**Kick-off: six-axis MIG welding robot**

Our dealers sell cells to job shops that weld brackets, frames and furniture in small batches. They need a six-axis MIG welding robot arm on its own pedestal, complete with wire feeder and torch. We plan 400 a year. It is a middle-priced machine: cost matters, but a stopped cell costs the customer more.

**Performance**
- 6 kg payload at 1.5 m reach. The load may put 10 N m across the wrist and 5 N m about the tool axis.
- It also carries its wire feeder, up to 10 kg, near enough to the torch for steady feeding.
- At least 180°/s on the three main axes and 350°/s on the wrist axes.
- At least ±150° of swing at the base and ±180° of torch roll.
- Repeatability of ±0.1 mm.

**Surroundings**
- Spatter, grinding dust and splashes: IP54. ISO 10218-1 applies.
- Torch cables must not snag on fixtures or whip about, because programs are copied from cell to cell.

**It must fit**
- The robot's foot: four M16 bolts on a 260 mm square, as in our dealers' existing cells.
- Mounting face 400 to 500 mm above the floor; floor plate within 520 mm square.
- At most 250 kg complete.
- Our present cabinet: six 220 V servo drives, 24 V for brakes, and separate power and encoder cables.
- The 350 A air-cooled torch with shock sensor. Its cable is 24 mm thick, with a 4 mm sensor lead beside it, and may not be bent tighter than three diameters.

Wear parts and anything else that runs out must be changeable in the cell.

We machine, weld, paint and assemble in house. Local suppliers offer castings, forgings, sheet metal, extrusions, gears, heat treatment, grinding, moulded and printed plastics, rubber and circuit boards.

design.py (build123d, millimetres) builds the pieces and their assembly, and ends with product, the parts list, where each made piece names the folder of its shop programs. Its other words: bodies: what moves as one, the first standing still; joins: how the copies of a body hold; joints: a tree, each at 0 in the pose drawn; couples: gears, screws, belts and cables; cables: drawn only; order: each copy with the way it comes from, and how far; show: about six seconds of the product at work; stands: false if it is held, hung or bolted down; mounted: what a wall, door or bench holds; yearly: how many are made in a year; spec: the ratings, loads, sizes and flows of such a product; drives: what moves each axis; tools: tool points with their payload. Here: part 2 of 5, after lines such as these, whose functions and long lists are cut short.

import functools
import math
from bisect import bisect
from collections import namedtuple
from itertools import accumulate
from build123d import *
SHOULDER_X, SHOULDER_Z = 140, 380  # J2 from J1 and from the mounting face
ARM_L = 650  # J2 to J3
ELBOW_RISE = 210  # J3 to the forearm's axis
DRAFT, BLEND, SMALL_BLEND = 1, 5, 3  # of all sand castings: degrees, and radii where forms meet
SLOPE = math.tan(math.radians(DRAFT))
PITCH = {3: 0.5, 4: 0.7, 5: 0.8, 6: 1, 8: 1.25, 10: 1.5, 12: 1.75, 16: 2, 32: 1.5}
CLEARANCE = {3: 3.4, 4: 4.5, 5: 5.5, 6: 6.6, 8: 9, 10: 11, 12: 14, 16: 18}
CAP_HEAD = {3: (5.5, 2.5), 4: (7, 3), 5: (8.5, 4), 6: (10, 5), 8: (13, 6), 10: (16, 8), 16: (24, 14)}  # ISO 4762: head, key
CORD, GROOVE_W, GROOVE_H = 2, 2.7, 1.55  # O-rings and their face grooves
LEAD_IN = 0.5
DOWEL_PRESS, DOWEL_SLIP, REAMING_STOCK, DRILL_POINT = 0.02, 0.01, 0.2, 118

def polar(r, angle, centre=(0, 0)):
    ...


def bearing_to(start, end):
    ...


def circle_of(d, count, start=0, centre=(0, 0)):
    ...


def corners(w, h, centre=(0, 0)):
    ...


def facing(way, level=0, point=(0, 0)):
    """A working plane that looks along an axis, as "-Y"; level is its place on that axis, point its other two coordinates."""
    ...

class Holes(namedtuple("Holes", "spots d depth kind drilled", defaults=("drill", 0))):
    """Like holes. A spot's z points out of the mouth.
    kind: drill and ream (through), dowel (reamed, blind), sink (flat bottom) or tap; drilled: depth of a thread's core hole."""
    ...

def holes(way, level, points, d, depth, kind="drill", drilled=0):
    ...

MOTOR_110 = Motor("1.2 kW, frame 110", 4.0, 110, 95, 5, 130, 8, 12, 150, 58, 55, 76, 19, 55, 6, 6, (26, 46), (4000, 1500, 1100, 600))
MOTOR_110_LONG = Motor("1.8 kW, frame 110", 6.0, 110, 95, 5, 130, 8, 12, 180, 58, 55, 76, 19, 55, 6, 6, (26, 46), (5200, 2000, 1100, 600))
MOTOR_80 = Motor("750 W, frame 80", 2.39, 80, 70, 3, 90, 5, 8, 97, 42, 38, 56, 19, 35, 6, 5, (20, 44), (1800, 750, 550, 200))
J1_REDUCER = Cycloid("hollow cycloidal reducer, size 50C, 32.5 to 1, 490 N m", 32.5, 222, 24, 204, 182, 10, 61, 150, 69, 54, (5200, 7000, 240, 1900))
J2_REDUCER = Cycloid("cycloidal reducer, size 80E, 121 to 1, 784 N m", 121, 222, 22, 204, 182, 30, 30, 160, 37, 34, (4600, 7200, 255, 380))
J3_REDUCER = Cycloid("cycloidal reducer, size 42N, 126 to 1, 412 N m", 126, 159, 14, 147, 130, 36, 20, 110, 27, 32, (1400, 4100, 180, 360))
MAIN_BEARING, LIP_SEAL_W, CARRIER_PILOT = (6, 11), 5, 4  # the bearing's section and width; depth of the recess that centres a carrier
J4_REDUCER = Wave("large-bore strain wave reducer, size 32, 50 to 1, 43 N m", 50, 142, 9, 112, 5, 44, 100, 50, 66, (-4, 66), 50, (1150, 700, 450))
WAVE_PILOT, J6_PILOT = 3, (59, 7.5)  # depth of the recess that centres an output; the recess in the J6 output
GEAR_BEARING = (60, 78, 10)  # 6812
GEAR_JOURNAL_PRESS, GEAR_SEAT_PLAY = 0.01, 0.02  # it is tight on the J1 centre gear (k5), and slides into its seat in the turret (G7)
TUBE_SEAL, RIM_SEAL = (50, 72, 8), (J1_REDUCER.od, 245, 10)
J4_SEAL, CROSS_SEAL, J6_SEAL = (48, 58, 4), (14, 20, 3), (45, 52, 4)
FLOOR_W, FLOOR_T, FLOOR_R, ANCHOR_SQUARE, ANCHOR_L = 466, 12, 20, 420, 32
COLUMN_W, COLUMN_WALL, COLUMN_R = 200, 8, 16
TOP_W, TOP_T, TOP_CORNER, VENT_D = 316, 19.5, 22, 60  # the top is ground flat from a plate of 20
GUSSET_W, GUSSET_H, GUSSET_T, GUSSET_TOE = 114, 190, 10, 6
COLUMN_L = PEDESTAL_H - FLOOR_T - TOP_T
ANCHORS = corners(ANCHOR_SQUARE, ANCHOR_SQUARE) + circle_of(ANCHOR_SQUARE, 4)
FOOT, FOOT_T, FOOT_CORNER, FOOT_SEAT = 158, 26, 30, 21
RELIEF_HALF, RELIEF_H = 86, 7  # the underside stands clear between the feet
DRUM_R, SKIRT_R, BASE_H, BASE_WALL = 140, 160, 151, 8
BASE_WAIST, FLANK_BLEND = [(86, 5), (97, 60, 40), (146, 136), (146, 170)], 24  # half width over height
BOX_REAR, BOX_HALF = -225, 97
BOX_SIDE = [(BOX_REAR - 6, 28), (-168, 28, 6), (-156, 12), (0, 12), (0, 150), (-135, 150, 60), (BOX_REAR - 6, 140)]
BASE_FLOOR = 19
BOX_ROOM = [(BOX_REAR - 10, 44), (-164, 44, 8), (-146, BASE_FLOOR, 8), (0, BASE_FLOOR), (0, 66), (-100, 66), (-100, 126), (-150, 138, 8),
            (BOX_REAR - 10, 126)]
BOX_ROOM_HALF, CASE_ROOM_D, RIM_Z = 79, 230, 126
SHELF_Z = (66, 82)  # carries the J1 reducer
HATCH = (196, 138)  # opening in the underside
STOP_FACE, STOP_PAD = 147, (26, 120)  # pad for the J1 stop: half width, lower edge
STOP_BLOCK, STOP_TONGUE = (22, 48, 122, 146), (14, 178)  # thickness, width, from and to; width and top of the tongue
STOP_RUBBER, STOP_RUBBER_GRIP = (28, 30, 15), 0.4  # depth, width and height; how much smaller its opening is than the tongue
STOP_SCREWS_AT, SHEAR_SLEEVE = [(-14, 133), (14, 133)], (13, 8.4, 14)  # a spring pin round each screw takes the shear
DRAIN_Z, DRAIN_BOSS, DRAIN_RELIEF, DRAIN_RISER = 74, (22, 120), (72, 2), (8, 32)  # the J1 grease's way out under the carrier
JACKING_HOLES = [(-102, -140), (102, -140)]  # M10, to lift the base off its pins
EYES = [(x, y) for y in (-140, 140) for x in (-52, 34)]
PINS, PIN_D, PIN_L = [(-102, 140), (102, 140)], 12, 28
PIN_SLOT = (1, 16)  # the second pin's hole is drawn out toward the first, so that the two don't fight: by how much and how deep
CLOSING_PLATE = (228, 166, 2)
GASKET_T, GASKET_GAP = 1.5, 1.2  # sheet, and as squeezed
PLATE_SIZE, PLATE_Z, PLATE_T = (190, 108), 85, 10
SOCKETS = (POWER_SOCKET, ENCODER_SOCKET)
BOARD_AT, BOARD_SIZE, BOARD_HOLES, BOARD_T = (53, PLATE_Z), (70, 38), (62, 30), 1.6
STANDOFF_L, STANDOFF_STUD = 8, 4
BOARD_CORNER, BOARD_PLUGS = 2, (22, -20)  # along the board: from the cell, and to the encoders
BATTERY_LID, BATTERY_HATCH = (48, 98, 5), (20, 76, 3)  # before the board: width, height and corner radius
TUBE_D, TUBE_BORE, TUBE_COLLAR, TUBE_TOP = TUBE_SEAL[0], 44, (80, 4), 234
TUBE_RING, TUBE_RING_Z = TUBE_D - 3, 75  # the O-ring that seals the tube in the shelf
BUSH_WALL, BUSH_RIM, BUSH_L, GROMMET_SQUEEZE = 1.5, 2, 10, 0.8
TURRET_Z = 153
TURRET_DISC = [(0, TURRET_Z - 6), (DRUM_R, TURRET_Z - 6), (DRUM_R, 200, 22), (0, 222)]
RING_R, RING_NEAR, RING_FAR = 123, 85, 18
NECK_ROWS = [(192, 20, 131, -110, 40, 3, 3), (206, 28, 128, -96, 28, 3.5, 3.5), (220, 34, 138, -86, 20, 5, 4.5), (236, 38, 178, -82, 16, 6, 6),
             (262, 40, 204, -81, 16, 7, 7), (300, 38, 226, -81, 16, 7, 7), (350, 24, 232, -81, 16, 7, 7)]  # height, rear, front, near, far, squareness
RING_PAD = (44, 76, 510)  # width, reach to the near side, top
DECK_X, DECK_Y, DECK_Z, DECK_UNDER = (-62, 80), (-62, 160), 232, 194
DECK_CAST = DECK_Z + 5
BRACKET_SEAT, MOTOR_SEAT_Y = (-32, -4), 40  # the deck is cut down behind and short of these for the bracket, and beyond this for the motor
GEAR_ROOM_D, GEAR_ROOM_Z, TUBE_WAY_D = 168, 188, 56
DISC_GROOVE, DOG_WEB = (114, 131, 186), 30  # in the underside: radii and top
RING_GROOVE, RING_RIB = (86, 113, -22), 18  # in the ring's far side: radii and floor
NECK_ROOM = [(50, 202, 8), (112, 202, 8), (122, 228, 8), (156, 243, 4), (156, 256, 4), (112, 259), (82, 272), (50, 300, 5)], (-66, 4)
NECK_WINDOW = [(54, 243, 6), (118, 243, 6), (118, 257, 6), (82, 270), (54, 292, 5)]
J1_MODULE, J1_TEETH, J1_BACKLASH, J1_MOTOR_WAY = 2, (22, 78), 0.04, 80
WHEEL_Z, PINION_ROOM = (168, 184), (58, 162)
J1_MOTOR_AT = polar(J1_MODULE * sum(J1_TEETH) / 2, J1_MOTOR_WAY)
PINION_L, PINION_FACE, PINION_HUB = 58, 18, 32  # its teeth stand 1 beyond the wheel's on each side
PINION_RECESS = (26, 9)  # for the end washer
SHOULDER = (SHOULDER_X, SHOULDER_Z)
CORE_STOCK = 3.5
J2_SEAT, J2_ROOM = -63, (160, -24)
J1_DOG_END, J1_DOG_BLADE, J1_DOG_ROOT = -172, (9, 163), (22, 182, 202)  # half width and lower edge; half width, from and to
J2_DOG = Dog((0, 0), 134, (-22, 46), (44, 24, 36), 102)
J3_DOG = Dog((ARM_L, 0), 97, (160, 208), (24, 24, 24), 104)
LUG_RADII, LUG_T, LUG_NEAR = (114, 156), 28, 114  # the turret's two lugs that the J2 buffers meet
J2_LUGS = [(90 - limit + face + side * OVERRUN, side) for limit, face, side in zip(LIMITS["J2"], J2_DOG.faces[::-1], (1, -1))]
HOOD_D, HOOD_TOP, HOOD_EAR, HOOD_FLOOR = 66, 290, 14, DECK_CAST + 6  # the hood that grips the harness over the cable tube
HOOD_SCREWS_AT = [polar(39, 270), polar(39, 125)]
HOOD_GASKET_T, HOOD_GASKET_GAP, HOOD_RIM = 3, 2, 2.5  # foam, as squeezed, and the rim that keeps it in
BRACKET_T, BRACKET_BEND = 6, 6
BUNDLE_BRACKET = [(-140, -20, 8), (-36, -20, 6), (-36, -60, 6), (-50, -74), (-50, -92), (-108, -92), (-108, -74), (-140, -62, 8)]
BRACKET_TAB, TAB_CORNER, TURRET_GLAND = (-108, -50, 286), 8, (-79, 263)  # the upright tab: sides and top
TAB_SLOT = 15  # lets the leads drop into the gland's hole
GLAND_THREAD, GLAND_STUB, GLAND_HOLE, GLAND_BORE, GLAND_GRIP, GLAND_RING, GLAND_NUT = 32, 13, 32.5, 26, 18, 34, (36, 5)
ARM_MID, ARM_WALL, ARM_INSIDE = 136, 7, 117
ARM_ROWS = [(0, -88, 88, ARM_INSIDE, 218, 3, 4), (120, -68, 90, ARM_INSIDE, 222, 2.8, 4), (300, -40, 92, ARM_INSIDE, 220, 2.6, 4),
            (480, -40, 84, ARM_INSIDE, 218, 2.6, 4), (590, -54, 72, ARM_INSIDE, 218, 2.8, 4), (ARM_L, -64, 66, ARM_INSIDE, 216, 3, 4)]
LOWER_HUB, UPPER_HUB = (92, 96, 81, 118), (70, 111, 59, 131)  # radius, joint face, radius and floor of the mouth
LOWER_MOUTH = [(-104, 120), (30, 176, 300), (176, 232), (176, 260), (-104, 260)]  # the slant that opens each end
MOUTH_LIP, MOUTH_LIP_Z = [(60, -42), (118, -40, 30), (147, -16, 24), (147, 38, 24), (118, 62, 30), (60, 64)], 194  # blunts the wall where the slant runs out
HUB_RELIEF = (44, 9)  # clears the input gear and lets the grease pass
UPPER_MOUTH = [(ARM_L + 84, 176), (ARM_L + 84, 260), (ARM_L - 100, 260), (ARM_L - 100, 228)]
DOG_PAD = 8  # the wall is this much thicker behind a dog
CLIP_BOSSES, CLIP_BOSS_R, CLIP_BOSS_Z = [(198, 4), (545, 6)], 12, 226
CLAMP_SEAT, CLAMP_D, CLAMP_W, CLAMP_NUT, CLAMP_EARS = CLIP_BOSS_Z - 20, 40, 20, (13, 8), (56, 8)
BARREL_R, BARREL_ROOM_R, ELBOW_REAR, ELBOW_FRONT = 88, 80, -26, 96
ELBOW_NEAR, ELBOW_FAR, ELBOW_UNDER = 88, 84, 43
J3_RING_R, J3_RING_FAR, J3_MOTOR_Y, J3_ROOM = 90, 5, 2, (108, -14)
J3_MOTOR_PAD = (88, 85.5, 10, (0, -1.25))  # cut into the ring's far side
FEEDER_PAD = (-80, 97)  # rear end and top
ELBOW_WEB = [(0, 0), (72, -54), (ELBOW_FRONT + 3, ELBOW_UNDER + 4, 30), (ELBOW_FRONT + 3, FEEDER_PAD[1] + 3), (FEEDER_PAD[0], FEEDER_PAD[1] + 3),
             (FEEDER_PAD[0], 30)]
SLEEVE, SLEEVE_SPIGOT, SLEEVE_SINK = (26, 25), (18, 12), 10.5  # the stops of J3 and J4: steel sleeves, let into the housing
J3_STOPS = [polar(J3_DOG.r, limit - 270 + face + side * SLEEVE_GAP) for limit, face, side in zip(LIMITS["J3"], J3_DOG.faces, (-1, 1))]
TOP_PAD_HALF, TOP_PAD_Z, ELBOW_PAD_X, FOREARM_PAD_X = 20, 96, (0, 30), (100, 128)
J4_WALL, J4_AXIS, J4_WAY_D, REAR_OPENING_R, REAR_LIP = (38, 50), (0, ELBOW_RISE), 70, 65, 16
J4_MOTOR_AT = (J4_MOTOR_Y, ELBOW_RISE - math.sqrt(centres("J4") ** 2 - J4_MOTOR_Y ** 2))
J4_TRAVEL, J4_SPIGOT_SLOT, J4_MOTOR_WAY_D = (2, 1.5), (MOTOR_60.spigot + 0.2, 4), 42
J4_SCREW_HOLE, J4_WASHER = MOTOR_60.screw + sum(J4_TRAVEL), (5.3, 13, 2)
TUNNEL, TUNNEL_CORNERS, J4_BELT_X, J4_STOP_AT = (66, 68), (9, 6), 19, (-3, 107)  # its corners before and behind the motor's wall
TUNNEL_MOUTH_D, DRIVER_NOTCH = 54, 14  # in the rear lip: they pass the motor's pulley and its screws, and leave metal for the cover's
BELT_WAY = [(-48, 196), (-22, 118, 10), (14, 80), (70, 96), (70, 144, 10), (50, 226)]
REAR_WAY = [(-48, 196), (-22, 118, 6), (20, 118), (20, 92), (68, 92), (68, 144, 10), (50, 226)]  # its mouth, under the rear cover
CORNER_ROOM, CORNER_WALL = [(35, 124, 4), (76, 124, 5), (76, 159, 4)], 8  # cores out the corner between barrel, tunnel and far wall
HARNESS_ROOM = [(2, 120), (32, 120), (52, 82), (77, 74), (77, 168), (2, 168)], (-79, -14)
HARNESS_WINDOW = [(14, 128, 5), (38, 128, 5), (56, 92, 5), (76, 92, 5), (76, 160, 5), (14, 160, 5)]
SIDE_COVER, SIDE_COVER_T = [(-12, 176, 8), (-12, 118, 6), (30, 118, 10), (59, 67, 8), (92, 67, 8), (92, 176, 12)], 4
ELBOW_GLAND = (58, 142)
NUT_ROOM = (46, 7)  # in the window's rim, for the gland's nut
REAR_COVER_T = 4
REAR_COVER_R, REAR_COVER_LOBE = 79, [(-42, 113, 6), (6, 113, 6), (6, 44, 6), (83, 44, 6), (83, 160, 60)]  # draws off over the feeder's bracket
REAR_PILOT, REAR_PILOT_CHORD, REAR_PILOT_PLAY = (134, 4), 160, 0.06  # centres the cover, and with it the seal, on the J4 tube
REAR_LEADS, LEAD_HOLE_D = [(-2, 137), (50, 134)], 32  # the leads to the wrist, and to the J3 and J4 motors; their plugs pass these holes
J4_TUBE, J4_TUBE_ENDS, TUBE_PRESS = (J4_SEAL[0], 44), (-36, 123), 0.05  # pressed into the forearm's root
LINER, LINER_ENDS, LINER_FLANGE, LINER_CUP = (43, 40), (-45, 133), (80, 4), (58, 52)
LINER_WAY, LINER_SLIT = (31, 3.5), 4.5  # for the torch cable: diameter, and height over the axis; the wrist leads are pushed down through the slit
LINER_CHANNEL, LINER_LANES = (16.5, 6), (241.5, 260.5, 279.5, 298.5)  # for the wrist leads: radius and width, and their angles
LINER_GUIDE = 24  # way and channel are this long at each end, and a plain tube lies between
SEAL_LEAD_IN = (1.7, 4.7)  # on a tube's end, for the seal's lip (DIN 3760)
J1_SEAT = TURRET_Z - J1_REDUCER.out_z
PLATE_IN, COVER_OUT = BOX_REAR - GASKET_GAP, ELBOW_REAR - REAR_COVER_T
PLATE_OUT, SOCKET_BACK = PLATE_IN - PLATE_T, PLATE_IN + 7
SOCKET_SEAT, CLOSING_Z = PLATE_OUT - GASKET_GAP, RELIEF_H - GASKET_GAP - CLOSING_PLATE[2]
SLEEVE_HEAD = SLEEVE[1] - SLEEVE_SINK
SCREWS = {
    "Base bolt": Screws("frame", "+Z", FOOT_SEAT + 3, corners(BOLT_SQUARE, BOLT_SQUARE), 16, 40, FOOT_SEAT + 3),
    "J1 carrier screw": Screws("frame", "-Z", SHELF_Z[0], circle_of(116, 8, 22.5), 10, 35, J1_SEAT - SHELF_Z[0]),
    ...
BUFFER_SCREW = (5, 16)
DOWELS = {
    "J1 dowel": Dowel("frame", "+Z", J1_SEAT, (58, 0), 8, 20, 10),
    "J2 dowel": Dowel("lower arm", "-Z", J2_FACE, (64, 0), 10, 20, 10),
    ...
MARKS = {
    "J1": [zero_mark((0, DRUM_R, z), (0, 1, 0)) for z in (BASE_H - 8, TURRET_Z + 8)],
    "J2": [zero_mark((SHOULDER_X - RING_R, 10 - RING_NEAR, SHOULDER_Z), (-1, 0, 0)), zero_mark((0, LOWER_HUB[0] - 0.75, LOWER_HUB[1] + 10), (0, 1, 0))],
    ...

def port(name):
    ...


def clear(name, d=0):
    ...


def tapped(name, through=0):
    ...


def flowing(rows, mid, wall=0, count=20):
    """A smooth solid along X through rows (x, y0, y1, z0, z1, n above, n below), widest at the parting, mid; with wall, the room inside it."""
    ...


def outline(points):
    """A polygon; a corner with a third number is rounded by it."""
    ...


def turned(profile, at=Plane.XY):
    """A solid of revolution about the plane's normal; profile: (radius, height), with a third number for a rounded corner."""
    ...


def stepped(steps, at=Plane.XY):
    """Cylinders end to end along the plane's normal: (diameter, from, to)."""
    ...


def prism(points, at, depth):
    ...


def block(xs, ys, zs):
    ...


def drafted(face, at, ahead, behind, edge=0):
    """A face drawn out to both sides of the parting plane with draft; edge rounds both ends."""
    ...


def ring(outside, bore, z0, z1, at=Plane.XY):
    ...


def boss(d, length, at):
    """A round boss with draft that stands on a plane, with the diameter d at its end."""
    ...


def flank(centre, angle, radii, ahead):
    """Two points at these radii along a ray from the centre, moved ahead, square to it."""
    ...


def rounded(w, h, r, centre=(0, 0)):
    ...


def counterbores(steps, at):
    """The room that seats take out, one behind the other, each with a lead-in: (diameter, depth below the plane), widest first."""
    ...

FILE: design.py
def drilled(patterns):
    """The rooms of these holes; a thread stands at its major diameter over the core hole."""
    rooms = []
    for h in patterns:
        steps = [(h.d, 0.01, -h.depth)] + ([(h.core, -h.depth, -h.drilled)] if h.drilled > h.depth else [])
        point = [(0, 1), (h.d / 2, 1), (h.d / 2, -h.depth), (0, -h.depth - h.d / 2 / math.tan(math.radians(DRILL_POINT / 2)))]
        room = turned(point) if h.kind == "dowel" else stepped(steps)
        rooms += [spot * room for spot in h.spots]
    return rooms


def threads(patterns):
    """The tapped holes of a bought piece."""
    return [{"male": False, "d": h.d, "pitch": PITCH[h.d], "from": list(spot.position), "to": list((spot * Pos(0, 0, -h.depth)).position)}
            for h in patterns if h.kind == "tap" for spot in h.spots]


def tooth_flank(module, teeth, backlash):
    """One involute flank of 20 degrees, from root to tip: (radius, angle from the tooth's middle in degrees)."""
    r = module * teeth / 2
    base, involute = r * math.cos(math.radians(20)), lambda angle: math.tan(angle) - angle
    half = (math.pi * module - 2 * backlash) / (4 * r) + involute(math.radians(20))
    return [(r + module * h, math.degrees(half - involute(math.acos(min(base / (r + module * h), 1))))) for h in (-1.25, -0.6, 0, 0.5, 1)]


def spur_outline(module, teeth, backlash):
    side = tooth_flank(module, teeth, backlash)
    with BuildSketch(mode=Mode.PRIVATE) as sketch:
        with BuildLine():
            for k in range(teeth):
                middle, step = k * 360 / teeth, 360 / teeth
                Spline([polar(r, middle - a) for r, a in side])
                Line(polar(side[-1][0], middle - side[-1][1]), polar(side[-1][0], middle + side[-1][1]))
                Spline([polar(r, middle + a) for r, a in side[::-1]])
                Line(polar(side[0][0], middle + side[0][1]), polar(side[0][0], middle + step - side[0][1]))
        make_face()
    return sketch.sketch.face()


def keyed_bore(d, key, z0, z1):
    """A bore with its keyway toward +x (DIN 6885)."""
    return stepped([(d + 0.02, z0, z1)]) + block((0, keyway_top(d, key)), (-key / 2 - 0.01, key / 2 + 0.01), (z0, z1))


def keyway_top(d, key):
    return d / 2 + {3: 1.4, 5: 2.3, 6: 2.8}[key]


# ================================================================ Pedestal: welded, then painted
TOP_PLATE_HOLES = [tapped("Base bolt", TOP_T), holes("+Z", 0, PINS, PIN_D - 0.03, TOP_T, "ream")]


def make_floor_plate():
    with BuildPart() as plate:
        with BuildSketch():
            RectangleRounded(FLOOR_W, FLOOR_W, FLOOR_R)
            Circle(VENT_D / 2, mode=Mode.SUBTRACT)  # vents the column
            with Locations(*ANCHORS):
                Circle(CLEARANCE[12] / 2, mode=Mode.SUBTRACT)
        extrude(amount=FLOOR_T)
    return plate.part


def make_column():
    with BuildPart() as column:
        with BuildSketch():
            RectangleRounded(COLUMN_W, COLUMN_W, COLUMN_R)
            RectangleRounded(COLUMN_W - 2 * COLUMN_WALL, COLUMN_W - 2 * COLUMN_WALL, COLUMN_R - COLUMN_WALL, mode=Mode.SUBTRACT)
        extrude(amount=COLUMN_L)
    return column.part


def make_gusset():
    with BuildPart() as gusset:
        with BuildSketch():
            Polygon((0, 0), (GUSSET_W, 0), (GUSSET_W, GUSSET_TOE), (GUSSET_TOE, GUSSET_H), (0, GUSSET_H), align=None)
        extrude(amount=GUSSET_T)
    return gusset.part


def make_top_plate():
    with BuildPart() as plate:
        with BuildSketch():
            Rectangle(TOP_W, TOP_W)
            chamfer(vertices(), TOP_CORNER)
        extrude(amount=-TOP_T)
        add(drilled(TOP_PLATE_HOLES), mode=Mode.SUBTRACT)
    return plate.part


# ================================================================ Base: ductile iron, parted at y = 0
EYE_SEATS = [Pos(x, y, FOOT_T - abs(y) * SLOPE) * Rot(math.copysign(DRAFT, -y), 0, 0) for x, y in EYES]  # square to the cast face
BASE_HOLES = {
    "bolts": holes("+Z", FOOT_SEAT, SCREWS["Base bolt"].points, CLEARANCE[16], FOOT_SEAT),
    "bolt seats": holes("+Z", FOOT_T + 1, SCREWS["Base bolt"].points, 32, FOOT_T + 1 - FOOT_SEAT, "sink"),
    "eyes": Holes(EYE_SEATS, 12, FOOT_T - RELIEF_H - 2, "tap", FOOT_T - RELIEF_H - 2),
    "pins": holes("-Z", 0, PINS, PIN_D, FOOT_T, "ream"),
    "jacking": holes("-Z", 0, JACKING_HOLES, 10, FOOT_T, "tap", FOOT_T),
    "carrier": clear("J1 carrier screw"),
    "dowel": DOWELS["J1 dowel"].seat(),
    "drain": port("J1 drain plug"),
    "drain riser": holes("+Z", J1_SEAT - DRAIN_RELIEF[1], [(0, DRAIN_RISER[1])], DRAIN_RISER[0], J1_SEAT - DRAIN_RELIEF[1] - DRAIN_Z + 4, "sink"),
    "mark": MARKS["J1"][0],
    "tube": tapped("Cable tube screw"),
    "closing plate": tapped("Closing plate screw"),
    "earth": tapped("Earth screw"),
    "shear sleeves": holes("+X", STOP_FACE, STOP_SCREWS_AT, SHEAR_SLEEVE[0], SHEAR_SLEEVE[2] / 2, "dowel"),
    "stop block": tapped("Stop block screw"),
    "connector plate": tapped("Connector plate screw"),
}
CARRIER_SEAT = [(J1_REDUCER.out, CARRIER_PILOT), (DRAIN_RELIEF[0], CARRIER_PILOT + DRAIN_RELIEF[1]), (TUBE_D + 0.1, J1_SEAT + CARRIER_PILOT - SHELF_Z[0])]
RIM_SEAT, TUBE_MOUTH = [(RIM_SEAL[1], RIM_SEAL[2] + 2)], [(CARRIER_SEAT[2][0], 4)]


def waist(inset):
    side = [(y - inset, *rest) for y, *rest in BASE_WAIST]
    return prism(side + [(-y, *rest) for y, *rest in side[::-1]], facing("+X", -2 * SKIRT_R), 4 * SKIRT_R)


@functools.cache
def base_outside():
    """The outer form, running on past the faces that are cut."""
    with BuildPart() as foot:
        add(drafted(outline([(-FOOT - 2, -8), (FOOT + 2, -8), (FOOT + 2, FOOT_T), (-FOOT - 2, FOOT_T)]), Plane.XZ, FOOT, FOOT))
        add(prism(circle_of(2 * (2 * FOOT - FOOT_CORNER), 4), Plane.XY.offset(-FOOT_T), 3 * FOOT_T), mode=Mode.INTERSECT)
    with BuildPart() as base:
        add(turned([(0, 10), (SKIRT_R - 1, 10), (SKIRT_R - 2, FOOT_T + 2), (DRUM_R, 135, 60), (DRUM_R, BASE_H + 8), (0, BASE_H + 8)]))
        add(waist(0), mode=Mode.INTERSECT)  # the sides are drawn in to clear the bolts
        fillet([edge for edge in base.edges() if edge.geom_type == GeomType.BSPLINE], FLANK_BLEND)
        add(foot.part)
        add(drafted(outline(BOX_SIDE), Plane.XZ, BOX_HALF, BOX_HALF, 8))
        add(drafted(outline([(0, STOP_PAD[1]), (STOP_FACE + 3, STOP_PAD[1], 3), (STOP_FACE + 3, BASE_H + 7), (0, BASE_H + 7)]), Plane.XZ, STOP_PAD[0],
                    STOP_PAD[0]))
        add(boss(*DRAIN_BOSS, facing("+Y", 0, (0, DRAIN_Z))))
    return base.part


@functools.cache
def base_room():
    """The hollow: cable room under the shelf, reducer room over it, and the connector box."""
    with BuildPart() as room:
        add(turned([(0, BASE_FLOOR), (SKIRT_R - BASE_WALL - 1, BASE_FLOOR, 6), (DRUM_R - BASE_WALL + 1, RIM_Z, 6), (0, RIM_Z)]))
        add(waist(BASE_WALL + 1), mode=Mode.INTERSECT)
        add(block((-SKIRT_R, SKIRT_R), (-SKIRT_R, SKIRT_R), SHELF_Z), mode=Mode.SUBTRACT)
        add(stepped([(J1_REDUCER.out + 20, SHELF_Z[0], J1_SEAT + CARRIER_PILOT + 3)]), mode=Mode.SUBTRACT)
        add(stepped([(TUBE_D - 6, SHELF_Z[0] - 1, RIM_Z - 8), (CASE_ROOM_D, RIM_Z - 8, BASE_H + 10)]))
        add(prism(BOX_ROOM, facing("-Y", BOX_ROOM_HALF), 2 * BOX_ROOM_HALF))
        add(prism(rounded(*HATCH, 15), Plane.XY.offset(-10), 2 * FOOT_T))
    return room.part


def make_base():
    with BuildPart() as base:
        add(base_outside())
        add(block((BOX_REAR, 2 * FOOT), (-2 * FOOT, 2 * FOOT), (0, BASE_H)), mode=Mode.INTERSECT)
        add(base_room(), mode=Mode.SUBTRACT)
        with BuildSketch():  # four feet are left
            Rectangle(4 * FOOT, 2 * RELIEF_HALF)
            Rectangle(2 * RELIEF_HALF, 4 * FOOT)
        extrude(amount=RELIEF_H, mode=Mode.SUBTRACT)
        add(block((STOP_FACE, FOOT), (-FOOT, FOOT), (STOP_PAD[1] - 2, BASE_H)), mode=Mode.SUBTRACT)
        add(stepped([(J1_REDUCER.out + 22, J1_SEAT + CARRIER_PILOT, J1_SEAT + 10)]), mode=Mode.SUBTRACT)
        add(counterbores(CARRIER_SEAT, Plane.XY.offset(J1_SEAT + CARRIER_PILOT)), mode=Mode.SUBTRACT)
        add(counterbores(TUBE_MOUTH, facing("-Z", SHELF_Z[0])), mode=Mode.SUBTRACT)
        add(counterbores(RIM_SEAT, Plane.XY.offset(BASE_H)), mode=Mode.SUBTRACT)
        add(drilled(BASE_HOLES.values()), mode=Mode.SUBTRACT)
        with BuildSketch(Plane.XY.shift_origin((*PINS[1], 0))):
            SlotCenterToCenter(PIN_SLOT[0], PIN_D)
        extrude(amount=PIN_SLOT[1], mode=Mode.SUBTRACT)
    return base.part


def make_closing_plate():
    with BuildPart() as plate:
        with BuildSketch(Plane.XY.offset(CLOSING_Z)):
            RectangleRounded(*CLOSING_PLATE[:2], 12)
        extrude(amount=CLOSING_PLATE[2])
        add(drilled([clear("Closing plate screw")]), mode=Mode.SUBTRACT)
    return plate.part


def gasket(size, opening, screw_points, d):
    """A flat gasket about z = 0; size and opening: width, height and corner radius."""
    with BuildPart() as sheet:
        with BuildSketch():
            RectangleRounded(*size)
            RectangleRounded(*opening, mode=Mode.SUBTRACT)
            with Locations(*screw_points):
                Circle(CLEARANCE[d] / 2, mode=Mode.SUBTRACT)
        extrude(amount=GASKET_T / 2, both=True)
    return sheet.part


def make_closing_gasket():
    return gasket((*CLOSING_PLATE[:2], 12), (*HATCH, 15), SCREWS["Closing plate screw"].points, 4)


def make_box_gasket():
    return gasket((*PLATE_SIZE, 6), (2 * BOX_ROOM_HALF, BOX_ROOM[-1][1] - BOX_ROOM[0][1], 3),
                  [(y, z - PLATE_Z) for y, z in SCREWS["Connector plate screw"].points], 5)


STANDOFF_HOLES = holes("+X", PLATE_IN, SCREWS["Board screw"].points, 3, STANDOFF_STUD + 1, "tap")
PLATE_BLIND = 7.1  # the outer threads are drilled no deeper, so that no water follows them in
CONNECTOR_PLATE_HOLES = [clear("Connector plate screw"), *(tapped(name)._replace(drilled=PLATE_BLIND) for name in ("Socket screw", "Battery lid screw")),
                         STANDOFF_HOLES]
BATTERY_LID_HOLES = [clear("Battery lid screw"), tapped("Battery screw")]


def make_connector_plate():
    with BuildPart() as plate:
        with BuildSketch(facing("+X", PLATE_OUT)):
            with Locations((0, PLATE_Z)):
                RectangleRounded(*PLATE_SIZE, 6)
            for connector in SOCKETS:
                with Locations(connector.at):
                    RectangleRounded(*connector.cut, 2, mode=Mode.SUBTRACT)
            with Locations(BOARD_AT):
                RectangleRounded(*BATTERY_HATCH, mode=Mode.SUBTRACT)
        extrude(amount=PLATE_T)
        add(drilled(CONNECTOR_PLATE_HOLES), mode=Mode.SUBTRACT)
    return plate.part


def make_battery_lid():  # carries the cell, so that it is changed from outside with the control switched on
    with BuildPart() as lid:
        with BuildSketch(facing("+X", SOCKET_SEAT, BOARD_AT)):
            RectangleRounded(*BATTERY_LID)
        extrude(amount=-PLATE_T)
        add(drilled(BATTERY_LID_HOLES), mode=Mode.SUBTRACT)
    return lid.part


def make_lid_gasket():
    return gasket(BATTERY_LID, BATTERY_HATCH, [(y - BOARD_AT[0], z - BOARD_AT[1]) for y, z in SCREWS["Battery lid screw"].points], 4)


def make_battery_board():  # shares the backup cell among the six encoders
    with BuildPart() as board:
        with BuildSketch():
            RectangleRounded(*BOARD_SIZE, BOARD_CORNER)
            with Locations(*corners(*BOARD_HOLES)):
                Circle(3.2 / 2, mode=Mode.SUBTRACT)
        extrude(amount=BOARD_T)
    return board.part


TUBE_FOOT = SHELF_Z[0] - TUBE_COLLAR[1]
CABLE_TUBE = [(TUBE_BORE / 2 + 1, TUBE_FOOT), (TUBE_COLLAR[0] / 2, TUBE_FOOT), (TUBE_COLLAR[0] / 2, SHELF_Z[0]), (TUBE_D / 2, SHELF_Z[0]),
              (TUBE_D / 2, TUBE_TOP - 3), (TUBE_D / 2 - 1, TUBE_TOP), (TUBE_BORE / 2 + 1, TUBE_TOP), (TUBE_BORE / 2, TUBE_TOP - 1),
              (TUBE_BORE / 2, TUBE_FOOT + 1)]


def make_cable_tube():  # leads the harness through the J1 reducer
    with BuildPart() as tube:
        add(turned(CABLE_TUBE))
        add(ring(TUBE_D + 1, TUBE_RING, TUBE_RING_Z - GROOVE_W / 2, TUBE_RING_Z + GROOVE_W / 2), mode=Mode.SUBTRACT)
        add(drilled([clear("Cable tube screw")]), mode=Mode.SUBTRACT)
    return tube.part


STOP_BLOCK_FACE = [(-STOP_BLOCK[1] / 2, STOP_BLOCK[2], 4), (STOP_BLOCK[1] / 2, STOP_BLOCK[2], 4), (STOP_BLOCK[1] / 2, STOP_BLOCK[3], 4),
                   (STOP_TONGUE[0] / 2, STOP_BLOCK[3], 6), (STOP_TONGUE[0] / 2, STOP_TONGUE[1], 2), (-STOP_TONGUE[0] / 2, STOP_TONGUE[1], 2),
                   (-STOP_TONGUE[0] / 2, STOP_BLOCK[3], 6), (-STOP_BLOCK[1] / 2, STOP_BLOCK[3], 4)]
STOP_BLOCK_HOLES = [clear("Stop block screw")._replace(depth=STOP_BLOCK[0] - 6), SCREWS["Stop block screw"].sunk(6),
                    holes("-X", STOP_FACE, STOP_SCREWS_AT, SHEAR_SLEEVE[0], SHEAR_SLEEVE[2] / 2 + LEAD_IN, "sink")]


def make_stop_block():
    with BuildPart() as stop:
        add(prism(STOP_BLOCK_FACE, facing("+X", STOP_FACE), STOP_BLOCK[0]))
        add(drilled(STOP_BLOCK_HOLES), mode=Mode.SUBTRACT)
    return stop.part


def make_stop_rubber():
    with BuildPart() as rubber:
        with BuildSketch():
            RectangleRounded(*STOP_RUBBER[:2], 5)
            RectangleRounded(STOP_BLOCK[0] - STOP_RUBBER_GRIP, STOP_TONGUE[0] - STOP_RUBBER_GRIP, 0.5, mode=Mode.SUBTRACT)
        extrude(amount=STOP_RUBBER[2])
    return rubber.part


SLEEVE_R, SLEEVE_FOOT_R, SLEEVE_BORE_R, SLEEVE_SINK_R = SLEEVE[0] / 2, SLEEVE_SPIGOT[0] / 2 - 0.03, CLEARANCE[10] / 2, (CAP_HEAD[10][0] + 1) / 2

STOP_SLEEVE = [(SLEEVE_BORE_R, -SLEEVE_SPIGOT[1] + LEAD_IN), (SLEEVE_FOOT_R - LEAD_IN, -SLEEVE_SPIGOT[1] + LEAD_IN),
               (SLEEVE_FOOT_R, -SLEEVE_SPIGOT[1] + 2 * LEAD_IN), (SLEEVE_FOOT_R, 0), (SLEEVE_R, 0), (SLEEVE_R, SLEEVE[1] - 1), (SLEEVE_R - 1, SLEEVE[1]),
               (SLEEVE_SINK_R, SLEEVE[1]), (SLEEVE_SINK_R, SLEEVE_HEAD), (SLEEVE_BORE_R, SLEEVE_HEAD)]


def make_stop_sleeve():
    with BuildPart() as sleeve:
        add(turned(STOP_SLEEVE))
    return sleeve.part


# ================================================================ Turret: ductile iron, parted at y = 0
TURRET_HOLES = {
    "J1 case": tapped("J1 case screw"), "J1 motor": tapped("J1 motor screw"), "hood": tapped("Hood screw"), "bracket": tapped("Bundle bracket screw"),
    "J2 case": tapped("J2 case screw"), "J2 motor": tapped("J2 motor screw"), "J1 mark": MARKS["J1"][1], "J2 mark": MARKS["J2"][0],
    "J1 ports": port("J1 grease plug"), "J2 port": port("J2 grease plug"),
    "lifting": holes("+Z", RING_PAD[2], [(SHOULDER_X, -62)], 8, 12, "tap"),
}
J1_CASE_SEAT = [(J1_REDUCER.pilot, J1_REDUCER.pilot_l + 1)]
J1_BEARING_SEATS = [(GEAR_BEARING[1] + GEAR_SEAT_PLAY, GEAR_BEARING[2]), (TUBE_SEAL[1], GEAR_BEARING[2] + TUBE_SEAL[2] + 0.5)]
J1_MOTOR_SEAT = [(MOTOR_110.spigot, MOTOR_110.spigot_h + 1)]
J2_CASE_SEAT = [(J2_REDUCER.od + 2, RING_NEAR + J2_SEAT), (J2_REDUCER.pilot, RING_NEAR + J2_SEAT + J2_REDUCER.pilot_l + 1)]
J2_MOTOR_SEAT = [(MOTOR_110_LONG.spigot, -J2_ROOM[1])]


@functools.cache
def turret_outside():
    """The outer form, running on past the faces that are cut."""
    with BuildSketch() as side:
        with Locations(SHOULDER):
            Circle(RING_R + 1.5)
    grown = (J2_DOG.z * SLOPE, LUG_T + J2_DOG.z * SLOPE)  # at the parting, so that a lug has its sizes where the buffer meets it
    lugs = [[(*p, 4) for p in flank(SHOULDER, angle, LUG_RADII, -way * grown[0]) + flank(SHOULDER, angle, LUG_RADII[::-1], way * grown[1])][::way]
            for angle, way in J2_LUGS]
    (blade, blade_z), (root, root_z, dog_top) = J1_DOG_BLADE, J1_DOG_ROOT
    pad = [(SHOULDER_X - RING_PAD[0] / 2, SHOULDER_Z), (SHOULDER_X + RING_PAD[0] / 2, SHOULDER_Z), (SHOULDER_X + RING_PAD[0] / 2, RING_PAD[2] + 3),
           (SHOULDER_X - RING_PAD[0] / 2, RING_PAD[2] + 3)]
    deck = [(DECK_X[0], DECK_UNDER, 8), (DECK_X[1], DECK_UNDER, 8), (DECK_X[1], DECK_CAST), (DECK_X[0], DECK_CAST)]
    with BuildPart() as turret:
        add(turned(TURRET_DISC))
        add(Plane((0, 0, 0), x_dir=(0, 0, 1), z_dir=(0, 1, 0)).location * flowing(NECK_ROWS, 0, count=24))
        add(drafted(side.sketch.face(), Plane.XZ, RING_NEAR, RING_FAR))
        add([drafted(outline(lug), Plane.XZ, LUG_NEAR, 1) for lug in lugs])
        add([drafted(outline([(J1_DOG_END, z, 4), (-DISC_GROOVE[0], z), (-DISC_GROOVE[0], dog_top), (J1_DOG_END, dog_top, 8)]), Plane.XZ, half, half)
             for half, z in ((blade, blade_z), (root, root_z))])
        add(drafted(outline(deck), Plane.XZ, -DECK_Y[0], DECK_Y[1]))
        add(drafted(outline(pad), Plane.XZ, RING_PAD[1], RING_FAR - 4))
    return turret.part


@functools.cache
def turret_rooms(stock=0):
    """The cored hollows under the disc and through the ring."""
    axis, (r0, r1, floor), (neck, (y0, y1)) = facing("-Y", 0, SHOULDER), RING_GROOVE, NECK_ROOM
    with BuildPart() as disc:
        add(turned([(DISC_GROOVE[0], TURRET_Z - 10), (DISC_GROOVE[1], TURRET_Z - 10), (DISC_GROOVE[1], DISC_GROOVE[2], 6),
                    (DISC_GROOVE[0], DISC_GROOVE[2], 6)]))
        add(block((-DRUM_R, 0), (-DOG_WEB / 2, DOG_WEB / 2), (0, DECK_Z)), mode=Mode.SUBTRACT)
        add(stepped([(PINION_ROOM[0] + 20, 0, DECK_Z)], facing("+Z", 0, J1_MOTOR_AT)), mode=Mode.SUBTRACT)
        add(stepped([(GEAR_ROOM_D, TURRET_Z - 10, GEAR_ROOM_Z), (TUBE_WAY_D, GEAR_ROOM_Z, DECK_Z + 10)]))
        add(stepped([(*PINION_ROOM, DECK_Z + 10)], facing("+Z", 0, J1_MOTOR_AT)))
    with BuildPart() as through:
        add(turned([(r0, -RING_FAR - 1), (r1, -RING_FAR - 1), (r1, -floor, 8), (r0, -floor, 8)], axis))
        add([prism(rounded(w, h, 0), axis.offset(2), RING_NEAR) for w, h in ((RING_RIB, 2 * RING_R), (2 * RING_R, RING_RIB))], mode=Mode.SUBTRACT)
        add([prism(neck, facing("-Y", y1), y1 - y0), prism(NECK_WINDOW, facing("-Y", RING_FAR + 1), RING_FAR)])
        add(stepped([(2 * r0 + 2, -RING_FAR - 1, -stock), (MOTOR_110_LONG.spigot - 6, -stock, -J2_ROOM[1]), (J2_ROOM[0], -J2_ROOM[1], RING_NEAR + 4)], axis))
        add([stepped([(d - 2 * CORE_STOCK, RING_NEAR - depth + CORE_STOCK, RING_NEAR + 4)], axis) for d, depth in J2_CASE_SEAT])
    return disc.part, through.part


def make_turret():
    with BuildPart() as turret:
        add(turret_outside())
        add(block((-2 * DRUM_R, 2 * DRUM_R), (-2 * DRUM_R, 2 * DRUM_R), (TURRET_Z, RING_PAD[2])), mode=Mode.INTERSECT)
        add(prism([(-DRUM_R, -DRUM_R), (BRACKET_SEAT[0], -DRUM_R), (*BRACKET_SEAT, 10), (-DRUM_R, BRACKET_SEAT[1])], Plane.XY.offset(DECK_Z), 10),
            mode=Mode.SUBTRACT)
        add(block((-DRUM_R, DRUM_R), (MOTOR_SEAT_Y, 2 * DRUM_R), (DECK_Z, DECK_Z + 10)), mode=Mode.SUBTRACT)
        add(list(turret_rooms()), mode=Mode.SUBTRACT)
        add(counterbores(J1_CASE_SEAT, facing("-Z", TURRET_Z)), mode=Mode.SUBTRACT)
        add(counterbores(J1_BEARING_SEATS, facing("-Z", GEAR_ROOM_Z)), mode=Mode.SUBTRACT)
        add(counterbores(J1_MOTOR_SEAT, facing("+Z", DECK_Z, J1_MOTOR_AT)), mode=Mode.SUBTRACT)
        add(counterbores(J2_CASE_SEAT, facing("-Y", -RING_NEAR, SHOULDER)), mode=Mode.SUBTRACT)
        add(counterbores(J2_MOTOR_SEAT, facing("+Y", 0, SHOULDER)), mode=Mode.SUBTRACT)
        add(drilled(TURRET_HOLES.values()), mode=Mode.SUBTRACT)
    return turret.part


PINION_NECK = [(PINION_HUB / 2, 0), (PINION_HUB / 2, PINION_L - PINION_FACE - 2), (PINION_HUB / 2 + 2, PINION_L - PINION_FACE)]


def make_j1_pinion():  # origin at the motor shaft's shoulder
    with BuildPart() as pinion:
        extrude(Plane.XY.offset(PINION_L - PINION_FACE) * spur_outline(J1_MODULE, J1_TEETH[0], J1_BACKLASH), PINION_FACE, dir=(0, 0, 1))
        add(turned([(0, 0), *PINION_NECK, (0, PINION_L - PINION_FACE)]))
        add(stepped([(PINION_RECESS[0], PINION_L - PINION_RECESS[1], PINION_L)]), mode=Mode.SUBTRACT)
        add(keyed_bore(MOTOR_110.shaft, MOTOR_110.key, 0, PINION_L), mode=Mode.SUBTRACT)
    return pinion.part


def make_harness_hood():  # grips the harness on the turret, so that it twists in the tube and the base and not at its plugs
    bore, wall = TUBE_BORE / 2, (HOOD_D - TUBE_WAY_D) / 2
    with BuildPart() as hood:
        with BuildSketch(Plane.XY.offset(HOOD_FLOOR)):
            Circle(HOOD_D / 2 + HOOD_RIM)
            for point in HOOD_SCREWS_AT:
                SlotCenterPoint((point[0] / 2, point[1] / 2), point, HOOD_EAR)
        extrude(amount=DECK_Z - HOOD_FLOOR)
        add(turned([(0, DECK_Z), (HOOD_D / 2, DECK_Z), (HOOD_D / 2, HOOD_TOP - 2 * BUSH_L), (bore + wall, HOOD_TOP - BUSH_L), (bore + wall, HOOD_TOP),
                    (0, HOOD_TOP)]))
        add(turned([(0, DECK_Z), (TUBE_WAY_D / 2, DECK_Z), (TUBE_WAY_D / 2, HOOD_TOP - 2 * BUSH_L - 1), (bore, HOOD_TOP - BUSH_L - 1), (bore, HOOD_TOP),
                    (0, HOOD_TOP)]), mode=Mode.SUBTRACT)
        deck = outline(rounded(2 * HOOD_D, 4 * BUSH_L, 0, (0, DECK_CAST - 2 * BUSH_L)))
        deck = drafted(deck, Plane.XZ, HOOD_D, HOOD_D)
        add(deck, mode=Mode.SUBTRACT)  # rim and ears lie on the cast deck, and the foot on its gasket
        add(Pos(0, 0, HOOD_GASKET_GAP) * deck & stepped([(HOOD_D + 0.2, DECK_Z, HOOD_FLOOR)]), mode=Mode.SUBTRACT)
        add(drilled([clear("Hood screw")._replace(depth=BUSH_L)]), mode=Mode.SUBTRACT)
    return hood.part


def make_hood_gasket():
    with BuildPart() as sheet:
        with BuildSketch():
            Circle(HOOD_D / 2)
            Circle(TUBE_WAY_D / 2, mode=Mode.SUBTRACT)
        extrude(amount=HOOD_GASKET_T)
    return sheet.part


def angle_profile(leg, up):
    """Section of a bend of the brackets, about the bend's start: a leg of that height rises (up = 1) or falls beside it."""
    r, t = BRACKET_BEND, BRACKET_T
    points = [(-1, 0), (r + t, 0, r + t), (r + t, leg), (r, leg), (r, t, r), (-1, t)]
    return [(u, v if up > 0 else t - v, *rest) for u, v, *rest in points]


GLAND_Y = BUNDLE_BRACKET[4][1] - BRACKET_BEND - BRACKET_T
BUNDLE_BRACKET_HOLES = [tapped("Turret clip screw", BRACKET_T), holes("-Y", GLAND_Y, [TURRET_GLAND], GLAND_HOLE, BRACKET_T)]


def make_bundle_bracket():
    with BuildPart() as bracket:
        add(prism(BUNDLE_BRACKET, Plane.XY.offset(DECK_Z), BRACKET_T))
        add(prism(angle_profile(BRACKET_TAB[2] - DECK_Z, 1), facing("-X", BRACKET_TAB[1], (BUNDLE_BRACKET[4][1], DECK_Z)), BRACKET_TAB[1] - BRACKET_TAB[0]))
        fillet(bracket.edges().filter_by(Axis.Y).group_by(Axis.Z)[-1], TAB_CORNER)
        with BuildSketch(facing("-Y", GLAND_Y, TURRET_GLAND)):
            Rectangle(TAB_SLOT, GLAND_HOLE, align=(Align.CENTER, Align.MIN))
        extrude(amount=-BRACKET_T, mode=Mode.SUBTRACT)
        add(drilled([clear("Bundle bracket screw"), *BUNDLE_BRACKET_HOLES]), mode=Mode.SUBTRACT)
    return bracket.part


# ================================================================ Lower arm: aluminium, parted at z = ARM_MID
def dog_seats(dog):
    """Where a dog's two buffers stand on its drafted sides: x along the radius, z out of the seat."""
    return [Pos(*dog.centre, dog.z) * Rot(0, 0, angle) * Pos(dog.r, -way * dog.buffer[2], 0) * Rot(-way * (90 + DRAFT), 0, 0)
            for angle, way in zip(dog.faces, (-1, 1))]


def dog_outline(dog, more=0):
    """A dog's outline at the parting."""
    (width, _, t), (first, second) = dog.buffer, dog.faces
    back, radii = t - (ARM_MID - dog.z) * SLOPE - more, (dog.r - width / 2, dog.r + width / 2 + more)
    return outline([(*p, 2) for p in flank(dog.centre, first, radii, back) + flank(dog.centre, second, radii[::-1], -back)])


DOGS = {"J2": J2_DOG, "J3": J3_DOG}
BUFFER_SEATS = [seat for dog in DOGS.values() for seat in dog_seats(dog)]
ARM_HOLES = {"J2": clear("J2 arm screw"), "J3": clear("J3 arm screw"), "buffers": Holes(BUFFER_SEATS, BUFFER_SCREW[0], 11, "tap", 13),
             "clips": clear("Arm clip screw"), "J2 drain": port("J2 drain plug"), "J3 drain": port("J3 drain plug"),
             "J2 dowel": DOWELS["J2 dowel"].seat(), "J3 dowel": DOWELS["J3 dowel"].seat(), "J2 mark": MARKS["J2"][1], "J3 mark": MARKS["J3"][0]}
HUBS = [(LOWER_HUB, (0, 0), J2_REDUCER), (UPPER_HUB, (ARM_L, 0), J3_REDUCER)]


def cone(r, z0, z1, point):
    """A round boss along z, widest at z0."""
    return turned([(0, z0), (r, z0), (r - abs(z1 - z0) * math.tan(math.radians(1.5 * DRAFT)), z1), (0, z1)], facing("+Z", 0, point))


@functools.cache
def arm_outside(stock=0):
    """The outer form before its ends are opened; the joint faces stand out by stock."""
    with BuildPart() as arm:
        add(flowing(ARM_ROWS, ARM_MID))
        for (r, face, *_), point, _ in HUBS:
            add(turned([(0, face - stock), (r - 1, face - stock), (r, ARM_MID), (r - 2, 206, 30), (r - 30, 214), (0, 214)], facing("+Z", 0, point)))
        add([cone(CLIP_BOSS_R + 2, ARM_MID, CLIP_BOSS_Z, point) for point in CLIP_BOSSES])
        fillet(arm.edges(Select.NEW), SMALL_BLEND)
        for dog in DOGS.values():
            extrude(Plane.XY.offset(ARM_MID) * -dog_outline(dog), ARM_MID - dog.z + dog.buffer[1] / 2, taper=DRAFT)
        add([turned([(0, face - 5), (HUB_RELIEF[0] / 2 + 2, face - 5), (HUB_RELIEF[0] / 2, face + HUB_RELIEF[1], 3), (0, face + HUB_RELIEF[1])],
                    facing("+Z", 0, point))
             for (_, face, *_), point, _ in HUBS], mode=Mode.SUBTRACT)
    return arm.part


def arm_slants():
    return [prism(side, facing("-Y", 150), 300) for side in (LOWER_MOUTH, UPPER_MOUTH)]


@functools.cache
def arm_room():
    """The hollow that the harness runs in, from mouth to mouth."""
    with BuildPart() as room:
        add(flowing(ARM_ROWS, ARM_MID, ARM_WALL))
        add([stepped([(2 * (r + 6), face, floor)], facing("+Z", 0, point)) for (_, face, r, floor), point, _ in HUBS], mode=Mode.SUBTRACT)
        add([stepped([(2 * r, floor, 240)], facing("+Z", 0, point)) for (_, _, r, floor), point, _ in HUBS])
        add(prism(MOUTH_LIP, Plane.XY.offset(MOUTH_LIP_Z), 40))
        for dog in DOGS.values():
            extrude(Plane.XY.offset(ARM_INSIDE) * dog_outline(dog, DOG_PAD), ARM_WALL + DOG_PAD, mode=Mode.SUBTRACT)
        add([cone(CLIP_BOSS_R - 1, CLIP_BOSS_Z, CLAMP_SEAT, point) for point in CLIP_BOSSES], mode=Mode.SUBTRACT)
    return room.part


def make_lower_arm():
    with BuildPart() as arm:
        add(arm_outside())
        add(arm_slants(), mode=Mode.SUBTRACT)
        add(arm_room(), mode=Mode.SUBTRACT)
        for (_, face, *_), point, reducer in HUBS:
            add(counterbores([(reducer.out, CARRIER_PILOT)], facing("-Z", face, point)), mode=Mode.SUBTRACT)
        add(drilled(ARM_HOLES.values()), mode=Mode.SUBTRACT)
    return arm.part


# ================================================================ Elbow housing: aluminium, parted at y = 0
def slid(point, by=(J4_TRAVEL[0] - J4_TRAVEL[1]) / 2):
    """A point of the J4 motor, moved toward the J4 axis: by this much, or to the middle of its travel."""
    return polar(by, bearing_to(J4_MOTOR_AT, J4_AXIS), point)


ELBOW_HOLES = {
    "J3 case": tapped("J3 case screw"), "J3 stops": tapped("J3 stop screw"), "side cover": tapped("Side cover screw"), "J3 motor": tapped("J3 motor screw"),
    "J4 output": clear("J4 output screw"), "J4 stop": tapped("J4 stop screw"),
    "J4 motor": holes("+X", J4_WALL[1], map(slid, SCREWS["J4 motor screw"].points), J4_SCREW_HOLE, J4_WALL[1] - J4_WALL[0]),
    "rear cover": tapped("Rear cover screw"), "feeder": tapped("Feeder bracket screw"), "J3 port": port("J3 grease plug"),
    "J3 stop seats": holes("-Y", -ELBOW_NEAR, J3_STOPS, *SLEEVE_SPIGOT, "sink"), "J4 stop seat": holes("+X", ELBOW_FRONT, [J4_STOP_AT], *SLEEVE_SPIGOT, "sink"),
    "J4 dowel": DOWELS["J4 dowel"].seat("ream"), "J3 mark": MARKS["J3"][1], "J4 mark": MARKS["J4"][0],
    "fixture": holes("+Y", J3_RING_FAR, [(-66, 66), (84, 0)], 8.5, J3_RING_FAR + ELBOW_NEAR),  # hold the casting on the mill
    "pad": holes("+Z", ELBOW_RISE + TOP_PAD_Z, [(sum(ELBOW_PAD_X) / 2, y) for y in (-10, 10)], 5, 8, "tap"),
}
J3_CASE_SEAT = [(J3_REDUCER.pilot, J3_REDUCER.pilot_l + 1)]
J3_MOTOR_SEAT = [(MOTOR_80.spigot, J3_MOTOR_Y - J3_ROOM[1])]
J4_OUTPUT_SEAT = [(J4_REDUCER.out, WAVE_PILOT)]
REAR_PILOT_SEAT = [(REAR_PILOT[0], REAR_PILOT[1] + 1)]


def spigot_slot(width):
    with BuildSketch(mode=Mode.PRIVATE) as sketch:
        SlotCenterPoint(slid(J4_MOTOR_AT), slid(J4_MOTOR_AT, J4_TRAVEL[0]), width)
    return sketch.sketch.face()


@functools.cache
def elbow_outside(stock=0):
    """The outer form, running on past its front and rear; the J3 faces stand out by stock."""
    with BuildSketch() as side:
        Circle(J3_RING_R + 1.5)
        add(outline(ELBOW_WEB))
    rear, front = ELBOW_REAR - 3, ELBOW_FRONT + 5
    pad = [(ELBOW_PAD_X[0], ELBOW_RISE), (ELBOW_PAD_X[1], ELBOW_RISE), (ELBOW_PAD_X[1], ELBOW_RISE + TOP_PAD_Z, 2), (ELBOW_PAD_X[0], ELBOW_RISE + TOP_PAD_Z, 2)]
    with BuildPart() as elbow:
        add(turned([(0, rear - 2), (BARREL_R, rear - 2, 12), (BARREL_R, front + 2), (0, front + 2)], facing("+X", 0, J4_AXIS)))
        add(drafted(outline(pad), Plane.XZ, TOP_PAD_HALF, TOP_PAD_HALF))
        fillet(elbow.edges(Select.NEW), BLEND)
        add(drafted(outline([(rear, ELBOW_UNDER - 1), (front, ELBOW_UNDER - 1), (front, 182), (rear, 182)]), Plane.XZ, ELBOW_NEAR + stock, ELBOW_FAR))
        add(drafted(side.sketch.face(), Plane.XZ, ELBOW_NEAR + stock, J3_RING_FAR))
    return elbow.part


def elbow_back(stock=0):
    """What lies behind the rear cover's face and over the feeder's pad."""
    return block((-2 * BARREL_R, ELBOW_REAR - stock), (-2 * BARREL_R, 2 * BARREL_R), (FEEDER_PAD[1] + stock, 2 * ELBOW_RISE)) + \
        block((-2 * BARREL_R, ELBOW_REAR - stock), (J3_RING_FAR, 2 * BARREL_R), (0, 2 * ELBOW_RISE))


@functools.cache
def elbow_rooms(stock=0):
    """The cored hollows: belt room, reducer room, motor tunnel and harness room as one, and the J3 ring's."""
    axis, (side, (y0, y1)) = facing("+X", 0, J4_AXIS), HARNESS_ROOM
    before, behind = (rounded(*TUNNEL, r, J4_MOTOR_AT) for r in TUNNEL_CORNERS)
    with BuildPart() as harness:
        add(prism(side, facing("-Y", y1), y1 - y0))
        add(stepped([(2 * BARREL_R - 4, J4_WALL[0], ELBOW_FRONT)], axis), mode=Mode.SUBTRACT)
        add(prism(HARNESS_WINDOW, facing("-Y", y0 + 1), 2 * SIDE_COVER_T + 4))
    with BuildPart() as room:
        add(stepped([(2 * REAR_OPENING_R, ELBOW_REAR - 8, ELBOW_REAR + REAR_LIP), (2 * BARREL_ROOM_R, ELBOW_REAR + REAR_LIP, J4_WALL[0]),
                     (J4_WAY_D, J4_WALL[0], J4_WALL[1]), (2 * BARREL_ROOM_R, J4_WALL[1], ELBOW_FRONT + 10)], axis))
        for shape, start in ((BELT_WAY, ELBOW_REAR + REAR_LIP), (REAR_WAY, ELBOW_REAR - 8), (behind, ELBOW_REAR + REAR_LIP)):
            add(prism(shape, facing("+X", start), J4_WALL[0] - start))
        with BuildSketch(facing("+X", ELBOW_REAR - 8)):
            with Locations(J4_MOTOR_AT):
                Circle(TUNNEL_MOUTH_D / 2)
            for point in SCREWS["J4 motor screw"].points:
                SlotCenterPoint(J4_MOTOR_AT, point, DRIVER_NOTCH)
        extrude(amount=REAR_LIP + 8)
        add(stepped([(J4_MOTOR_WAY_D, J4_WALL[0], J4_WALL[1] + 4)], facing("+X", 0, J4_MOTOR_AT)))
        add(prism(before, facing("+X", J4_WALL[1] + stock), ELBOW_FRONT - J4_WALL[1] + 10))
        add(prism(CORNER_ROOM, facing("+X", J4_WALL[0]), ELBOW_FRONT - CORNER_WALL - J4_WALL[0]))
        add(harness.part)
    ring_room = stepped([(MOTOR_80.spigot - 6, -J3_MOTOR_Y - 4, -J3_ROOM[1]), (J3_ROOM[0], -J3_ROOM[1], ELBOW_NEAR + 4)], Plane.XZ)
    return room.part, ring_room


def make_elbow_housing():
    with BuildPart() as elbow:
        add(elbow_outside())
        add(elbow_back(), mode=Mode.SUBTRACT)
        add(block((ELBOW_FRONT, 2 * ELBOW_FRONT), (-2 * BARREL_R, 2 * BARREL_R), (0, 2 * ELBOW_RISE)), mode=Mode.SUBTRACT)
        add(list(elbow_rooms()), mode=Mode.SUBTRACT)
        add(counterbores(J3_CASE_SEAT, facing("-Y", -ELBOW_NEAR)), mode=Mode.SUBTRACT)
        add(prism(rounded(*J3_MOTOR_PAD), facing("-Y", J3_RING_FAR), J3_RING_FAR - J3_MOTOR_Y), mode=Mode.SUBTRACT)
        add(counterbores(J3_MOTOR_SEAT, facing("+Y", J3_MOTOR_Y)), mode=Mode.SUBTRACT)
        add(counterbores(J4_OUTPUT_SEAT, facing("+X", J4_WALL[1], J4_AXIS)), mode=Mode.SUBTRACT)
        add(counterbores(REAR_PILOT_SEAT, facing("-X", ELBOW_REAR, J4_AXIS)), mode=Mode.SUBTRACT)
        add(stepped([(NUT_ROOM[0], -NUT_ROOM[1], 0)], facing("-Y", -ELBOW_NEAR, ELBOW_GLAND)), mode=Mode.SUBTRACT)
        extrude(facing("+X", J4_WALL[1]) * spigot_slot(J4_SPIGOT_SLOT[0]), -J4_SPIGOT_SLOT[1], mode=Mode.SUBTRACT)
        add(drilled(ELBOW_HOLES.values()), mode=Mode.SUBTRACT)
    return elbow.part


SIDE_COVER_GLAND = holes("-Y", -ELBOW_NEAR - SIDE_COVER_T, [ELBOW_GLAND], GLAND_HOLE, SIDE_COVER_T)


def make_side_cover():
    with BuildPart() as cover:
        add(prism(SIDE_COVER, facing("-Y", -ELBOW_NEAR), SIDE_COVER_T))
        add(drilled([clear("Side cover screw"), SIDE_COVER_GLAND]), mode=Mode.SUBTRACT)
    return cover.part


PILOT_FACE = ELBOW_REAR + REAR_PILOT[1]
J4_SEAL_SEAT = [(J4_SEAL[1], J4_SEAL[2] + 1), (J4_TUBE[0] + 3, PILOT_FACE - COVER_OUT)]  # 58 H8 with a shoulder, as DIN 3760 asks
REAR_COVER_HOLES = {"screws": clear("Rear cover screw"), "liner": tapped("Liner screw", PILOT_FACE - COVER_OUT)}


def rear_cover_outline():
    """The lobe, and its two tangents to the round top."""
    ends = [polar(REAR_COVER_R, bearing_to(J4_AXIS, p) + side * math.degrees(math.acos(REAR_COVER_R / math.dist(J4_AXIS, p[:2]))), J4_AXIS)
            for p, side in ((REAR_COVER_LOBE[0], -1), (REAR_COVER_LOBE[-1], 1))]
    with BuildSketch(mode=Mode.PRIVATE) as sketch:
        with BuildLine():
            Polyline(ends[0], *(p[:2] for p in REAR_COVER_LOBE), ends[1])
            ThreePointArc(ends[1], polar(REAR_COVER_R, 90, J4_AXIS), ends[0])
        make_face()
        for x, y, r in REAR_COVER_LOBE:
            fillet(sketch.vertices().sort_by_distance((x, y, 0))[0], r)
    return sketch.sketch.face()


def rear_pilot_outline():
    with BuildSketch(mode=Mode.PRIVATE) as sketch:
        with Locations(J4_AXIS):
            Circle((REAR_PILOT[0] - REAR_PILOT_PLAY) / 2)
        Rectangle(REAR_PILOT[0], 2 * REAR_PILOT_CHORD, mode=Mode.SUBTRACT)
        fillet(sketch.vertices().sort_by(Axis.Y)[:2], 8)
    return sketch.sketch.face()


def make_rear_cover():
    with BuildPart() as cover:
        extrude(facing("+X", COVER_OUT) * rear_cover_outline(), REAR_COVER_T, dir=(1, 0, 0))
        extrude(facing("+X", ELBOW_REAR) * rear_pilot_outline(), REAR_PILOT[1], dir=(1, 0, 0))
        add(counterbores(J4_SEAL_SEAT[:1], facing("+X", PILOT_FACE, J4_AXIS)), mode=Mode.SUBTRACT)
        with BuildSketch(facing("+X", COVER_OUT)):
            with Locations(J4_AXIS):
                Circle(J4_SEAL_SEAT[1][0] / 2)
            with Locations(*REAR_LEADS):
                Circle(LEAD_HOLE_D / 2)
        extrude(amount=J4_SEAL_SEAT[1][1], mode=Mode.SUBTRACT)
        add(drilled(REAR_COVER_HOLES.values()), mode=Mode.SUBTRACT)
    return cover.part

def make_j4_liner():  # keeps all cables off the turning tube, and the torch cable off the wrist leads
    (r, mouth), (rear, front), (cup, room) = (d / 2 for d in LINER), LINER_ENDS, (d / 2 for d in LINER_CUP)
    rim, flange, floor, axis = LINER_FLANGE[0] / 2, COVER_OUT - LINER_FLANGE[1], J4_TUBE_ENDS[0] - 2, facing("+X", 0, J4_AXIS)
    with BuildPart() as liner:
        add(turned([(0, floor), (mouth, floor), (mouth, rear, 6), (cup, rear, 2), (cup, flange, 1), (rim, flange), (rim, COVER_OUT), (room, COVER_OUT),
                    (room, floor), (r, floor), (r, front, 0.6), (mouth, front, 0.8), (mouth, front - 4), (0, front - 4)], axis))
        with BuildSketch(facing("+X", rear, J4_AXIS)):
            with Locations((0, LINER_WAY[1])):
                Circle(LINER_WAY[0] / 2)
            SlotArc(Edge.make_circle(LINER_CHANNEL[0], start_angle=LINER_LANES[0], end_angle=LINER_LANES[-1]), LINER_CHANNEL[1])
            Rectangle(LINER_SLIT, LINER_CHANNEL[0], align=(Align.CENTER, Align.MAX))
        extrude(amount=front - rear, mode=Mode.SUBTRACT)
        add(turned([(0, rear + LINER_GUIDE), (mouth, rear + LINER_GUIDE, 3), (mouth, front - LINER_GUIDE, 3), (0, front - LINER_GUIDE)], axis),
            mode=Mode.SUBTRACT)
        add(drilled([clear("Liner screw")]), mode=Mode.SUBTRACT)
    return liner.part


def guide_tube(sizes, length):
    """Profile of a tube that keeps the cables off a spinning bore: the end at z = 0 is pressed in, and a seal runs on the other."""
    r, bore, (less, along) = (sizes[0] + TUBE_PRESS) / 2, sizes[1] / 2, SEAL_LEAD_IN
    return [(bore + 0.3, 0), (r - LEAD_IN, 0), (r, LEAD_IN), (r, length - along), (max(r - less, bore + 1), length), (bore + LEAD_IN, length),
            (bore, length - LEAD_IN), (bore, 0.3)]


J4_GUIDE_TUBE = guide_tube(J4_TUBE, J4_TUBE_ENDS[1] - J4_TUBE_ENDS[0])


def make_j4_guide_tube():
    with BuildPart() as tube:
        add(turned(J4_GUIDE_TUBE))
    return tube.part
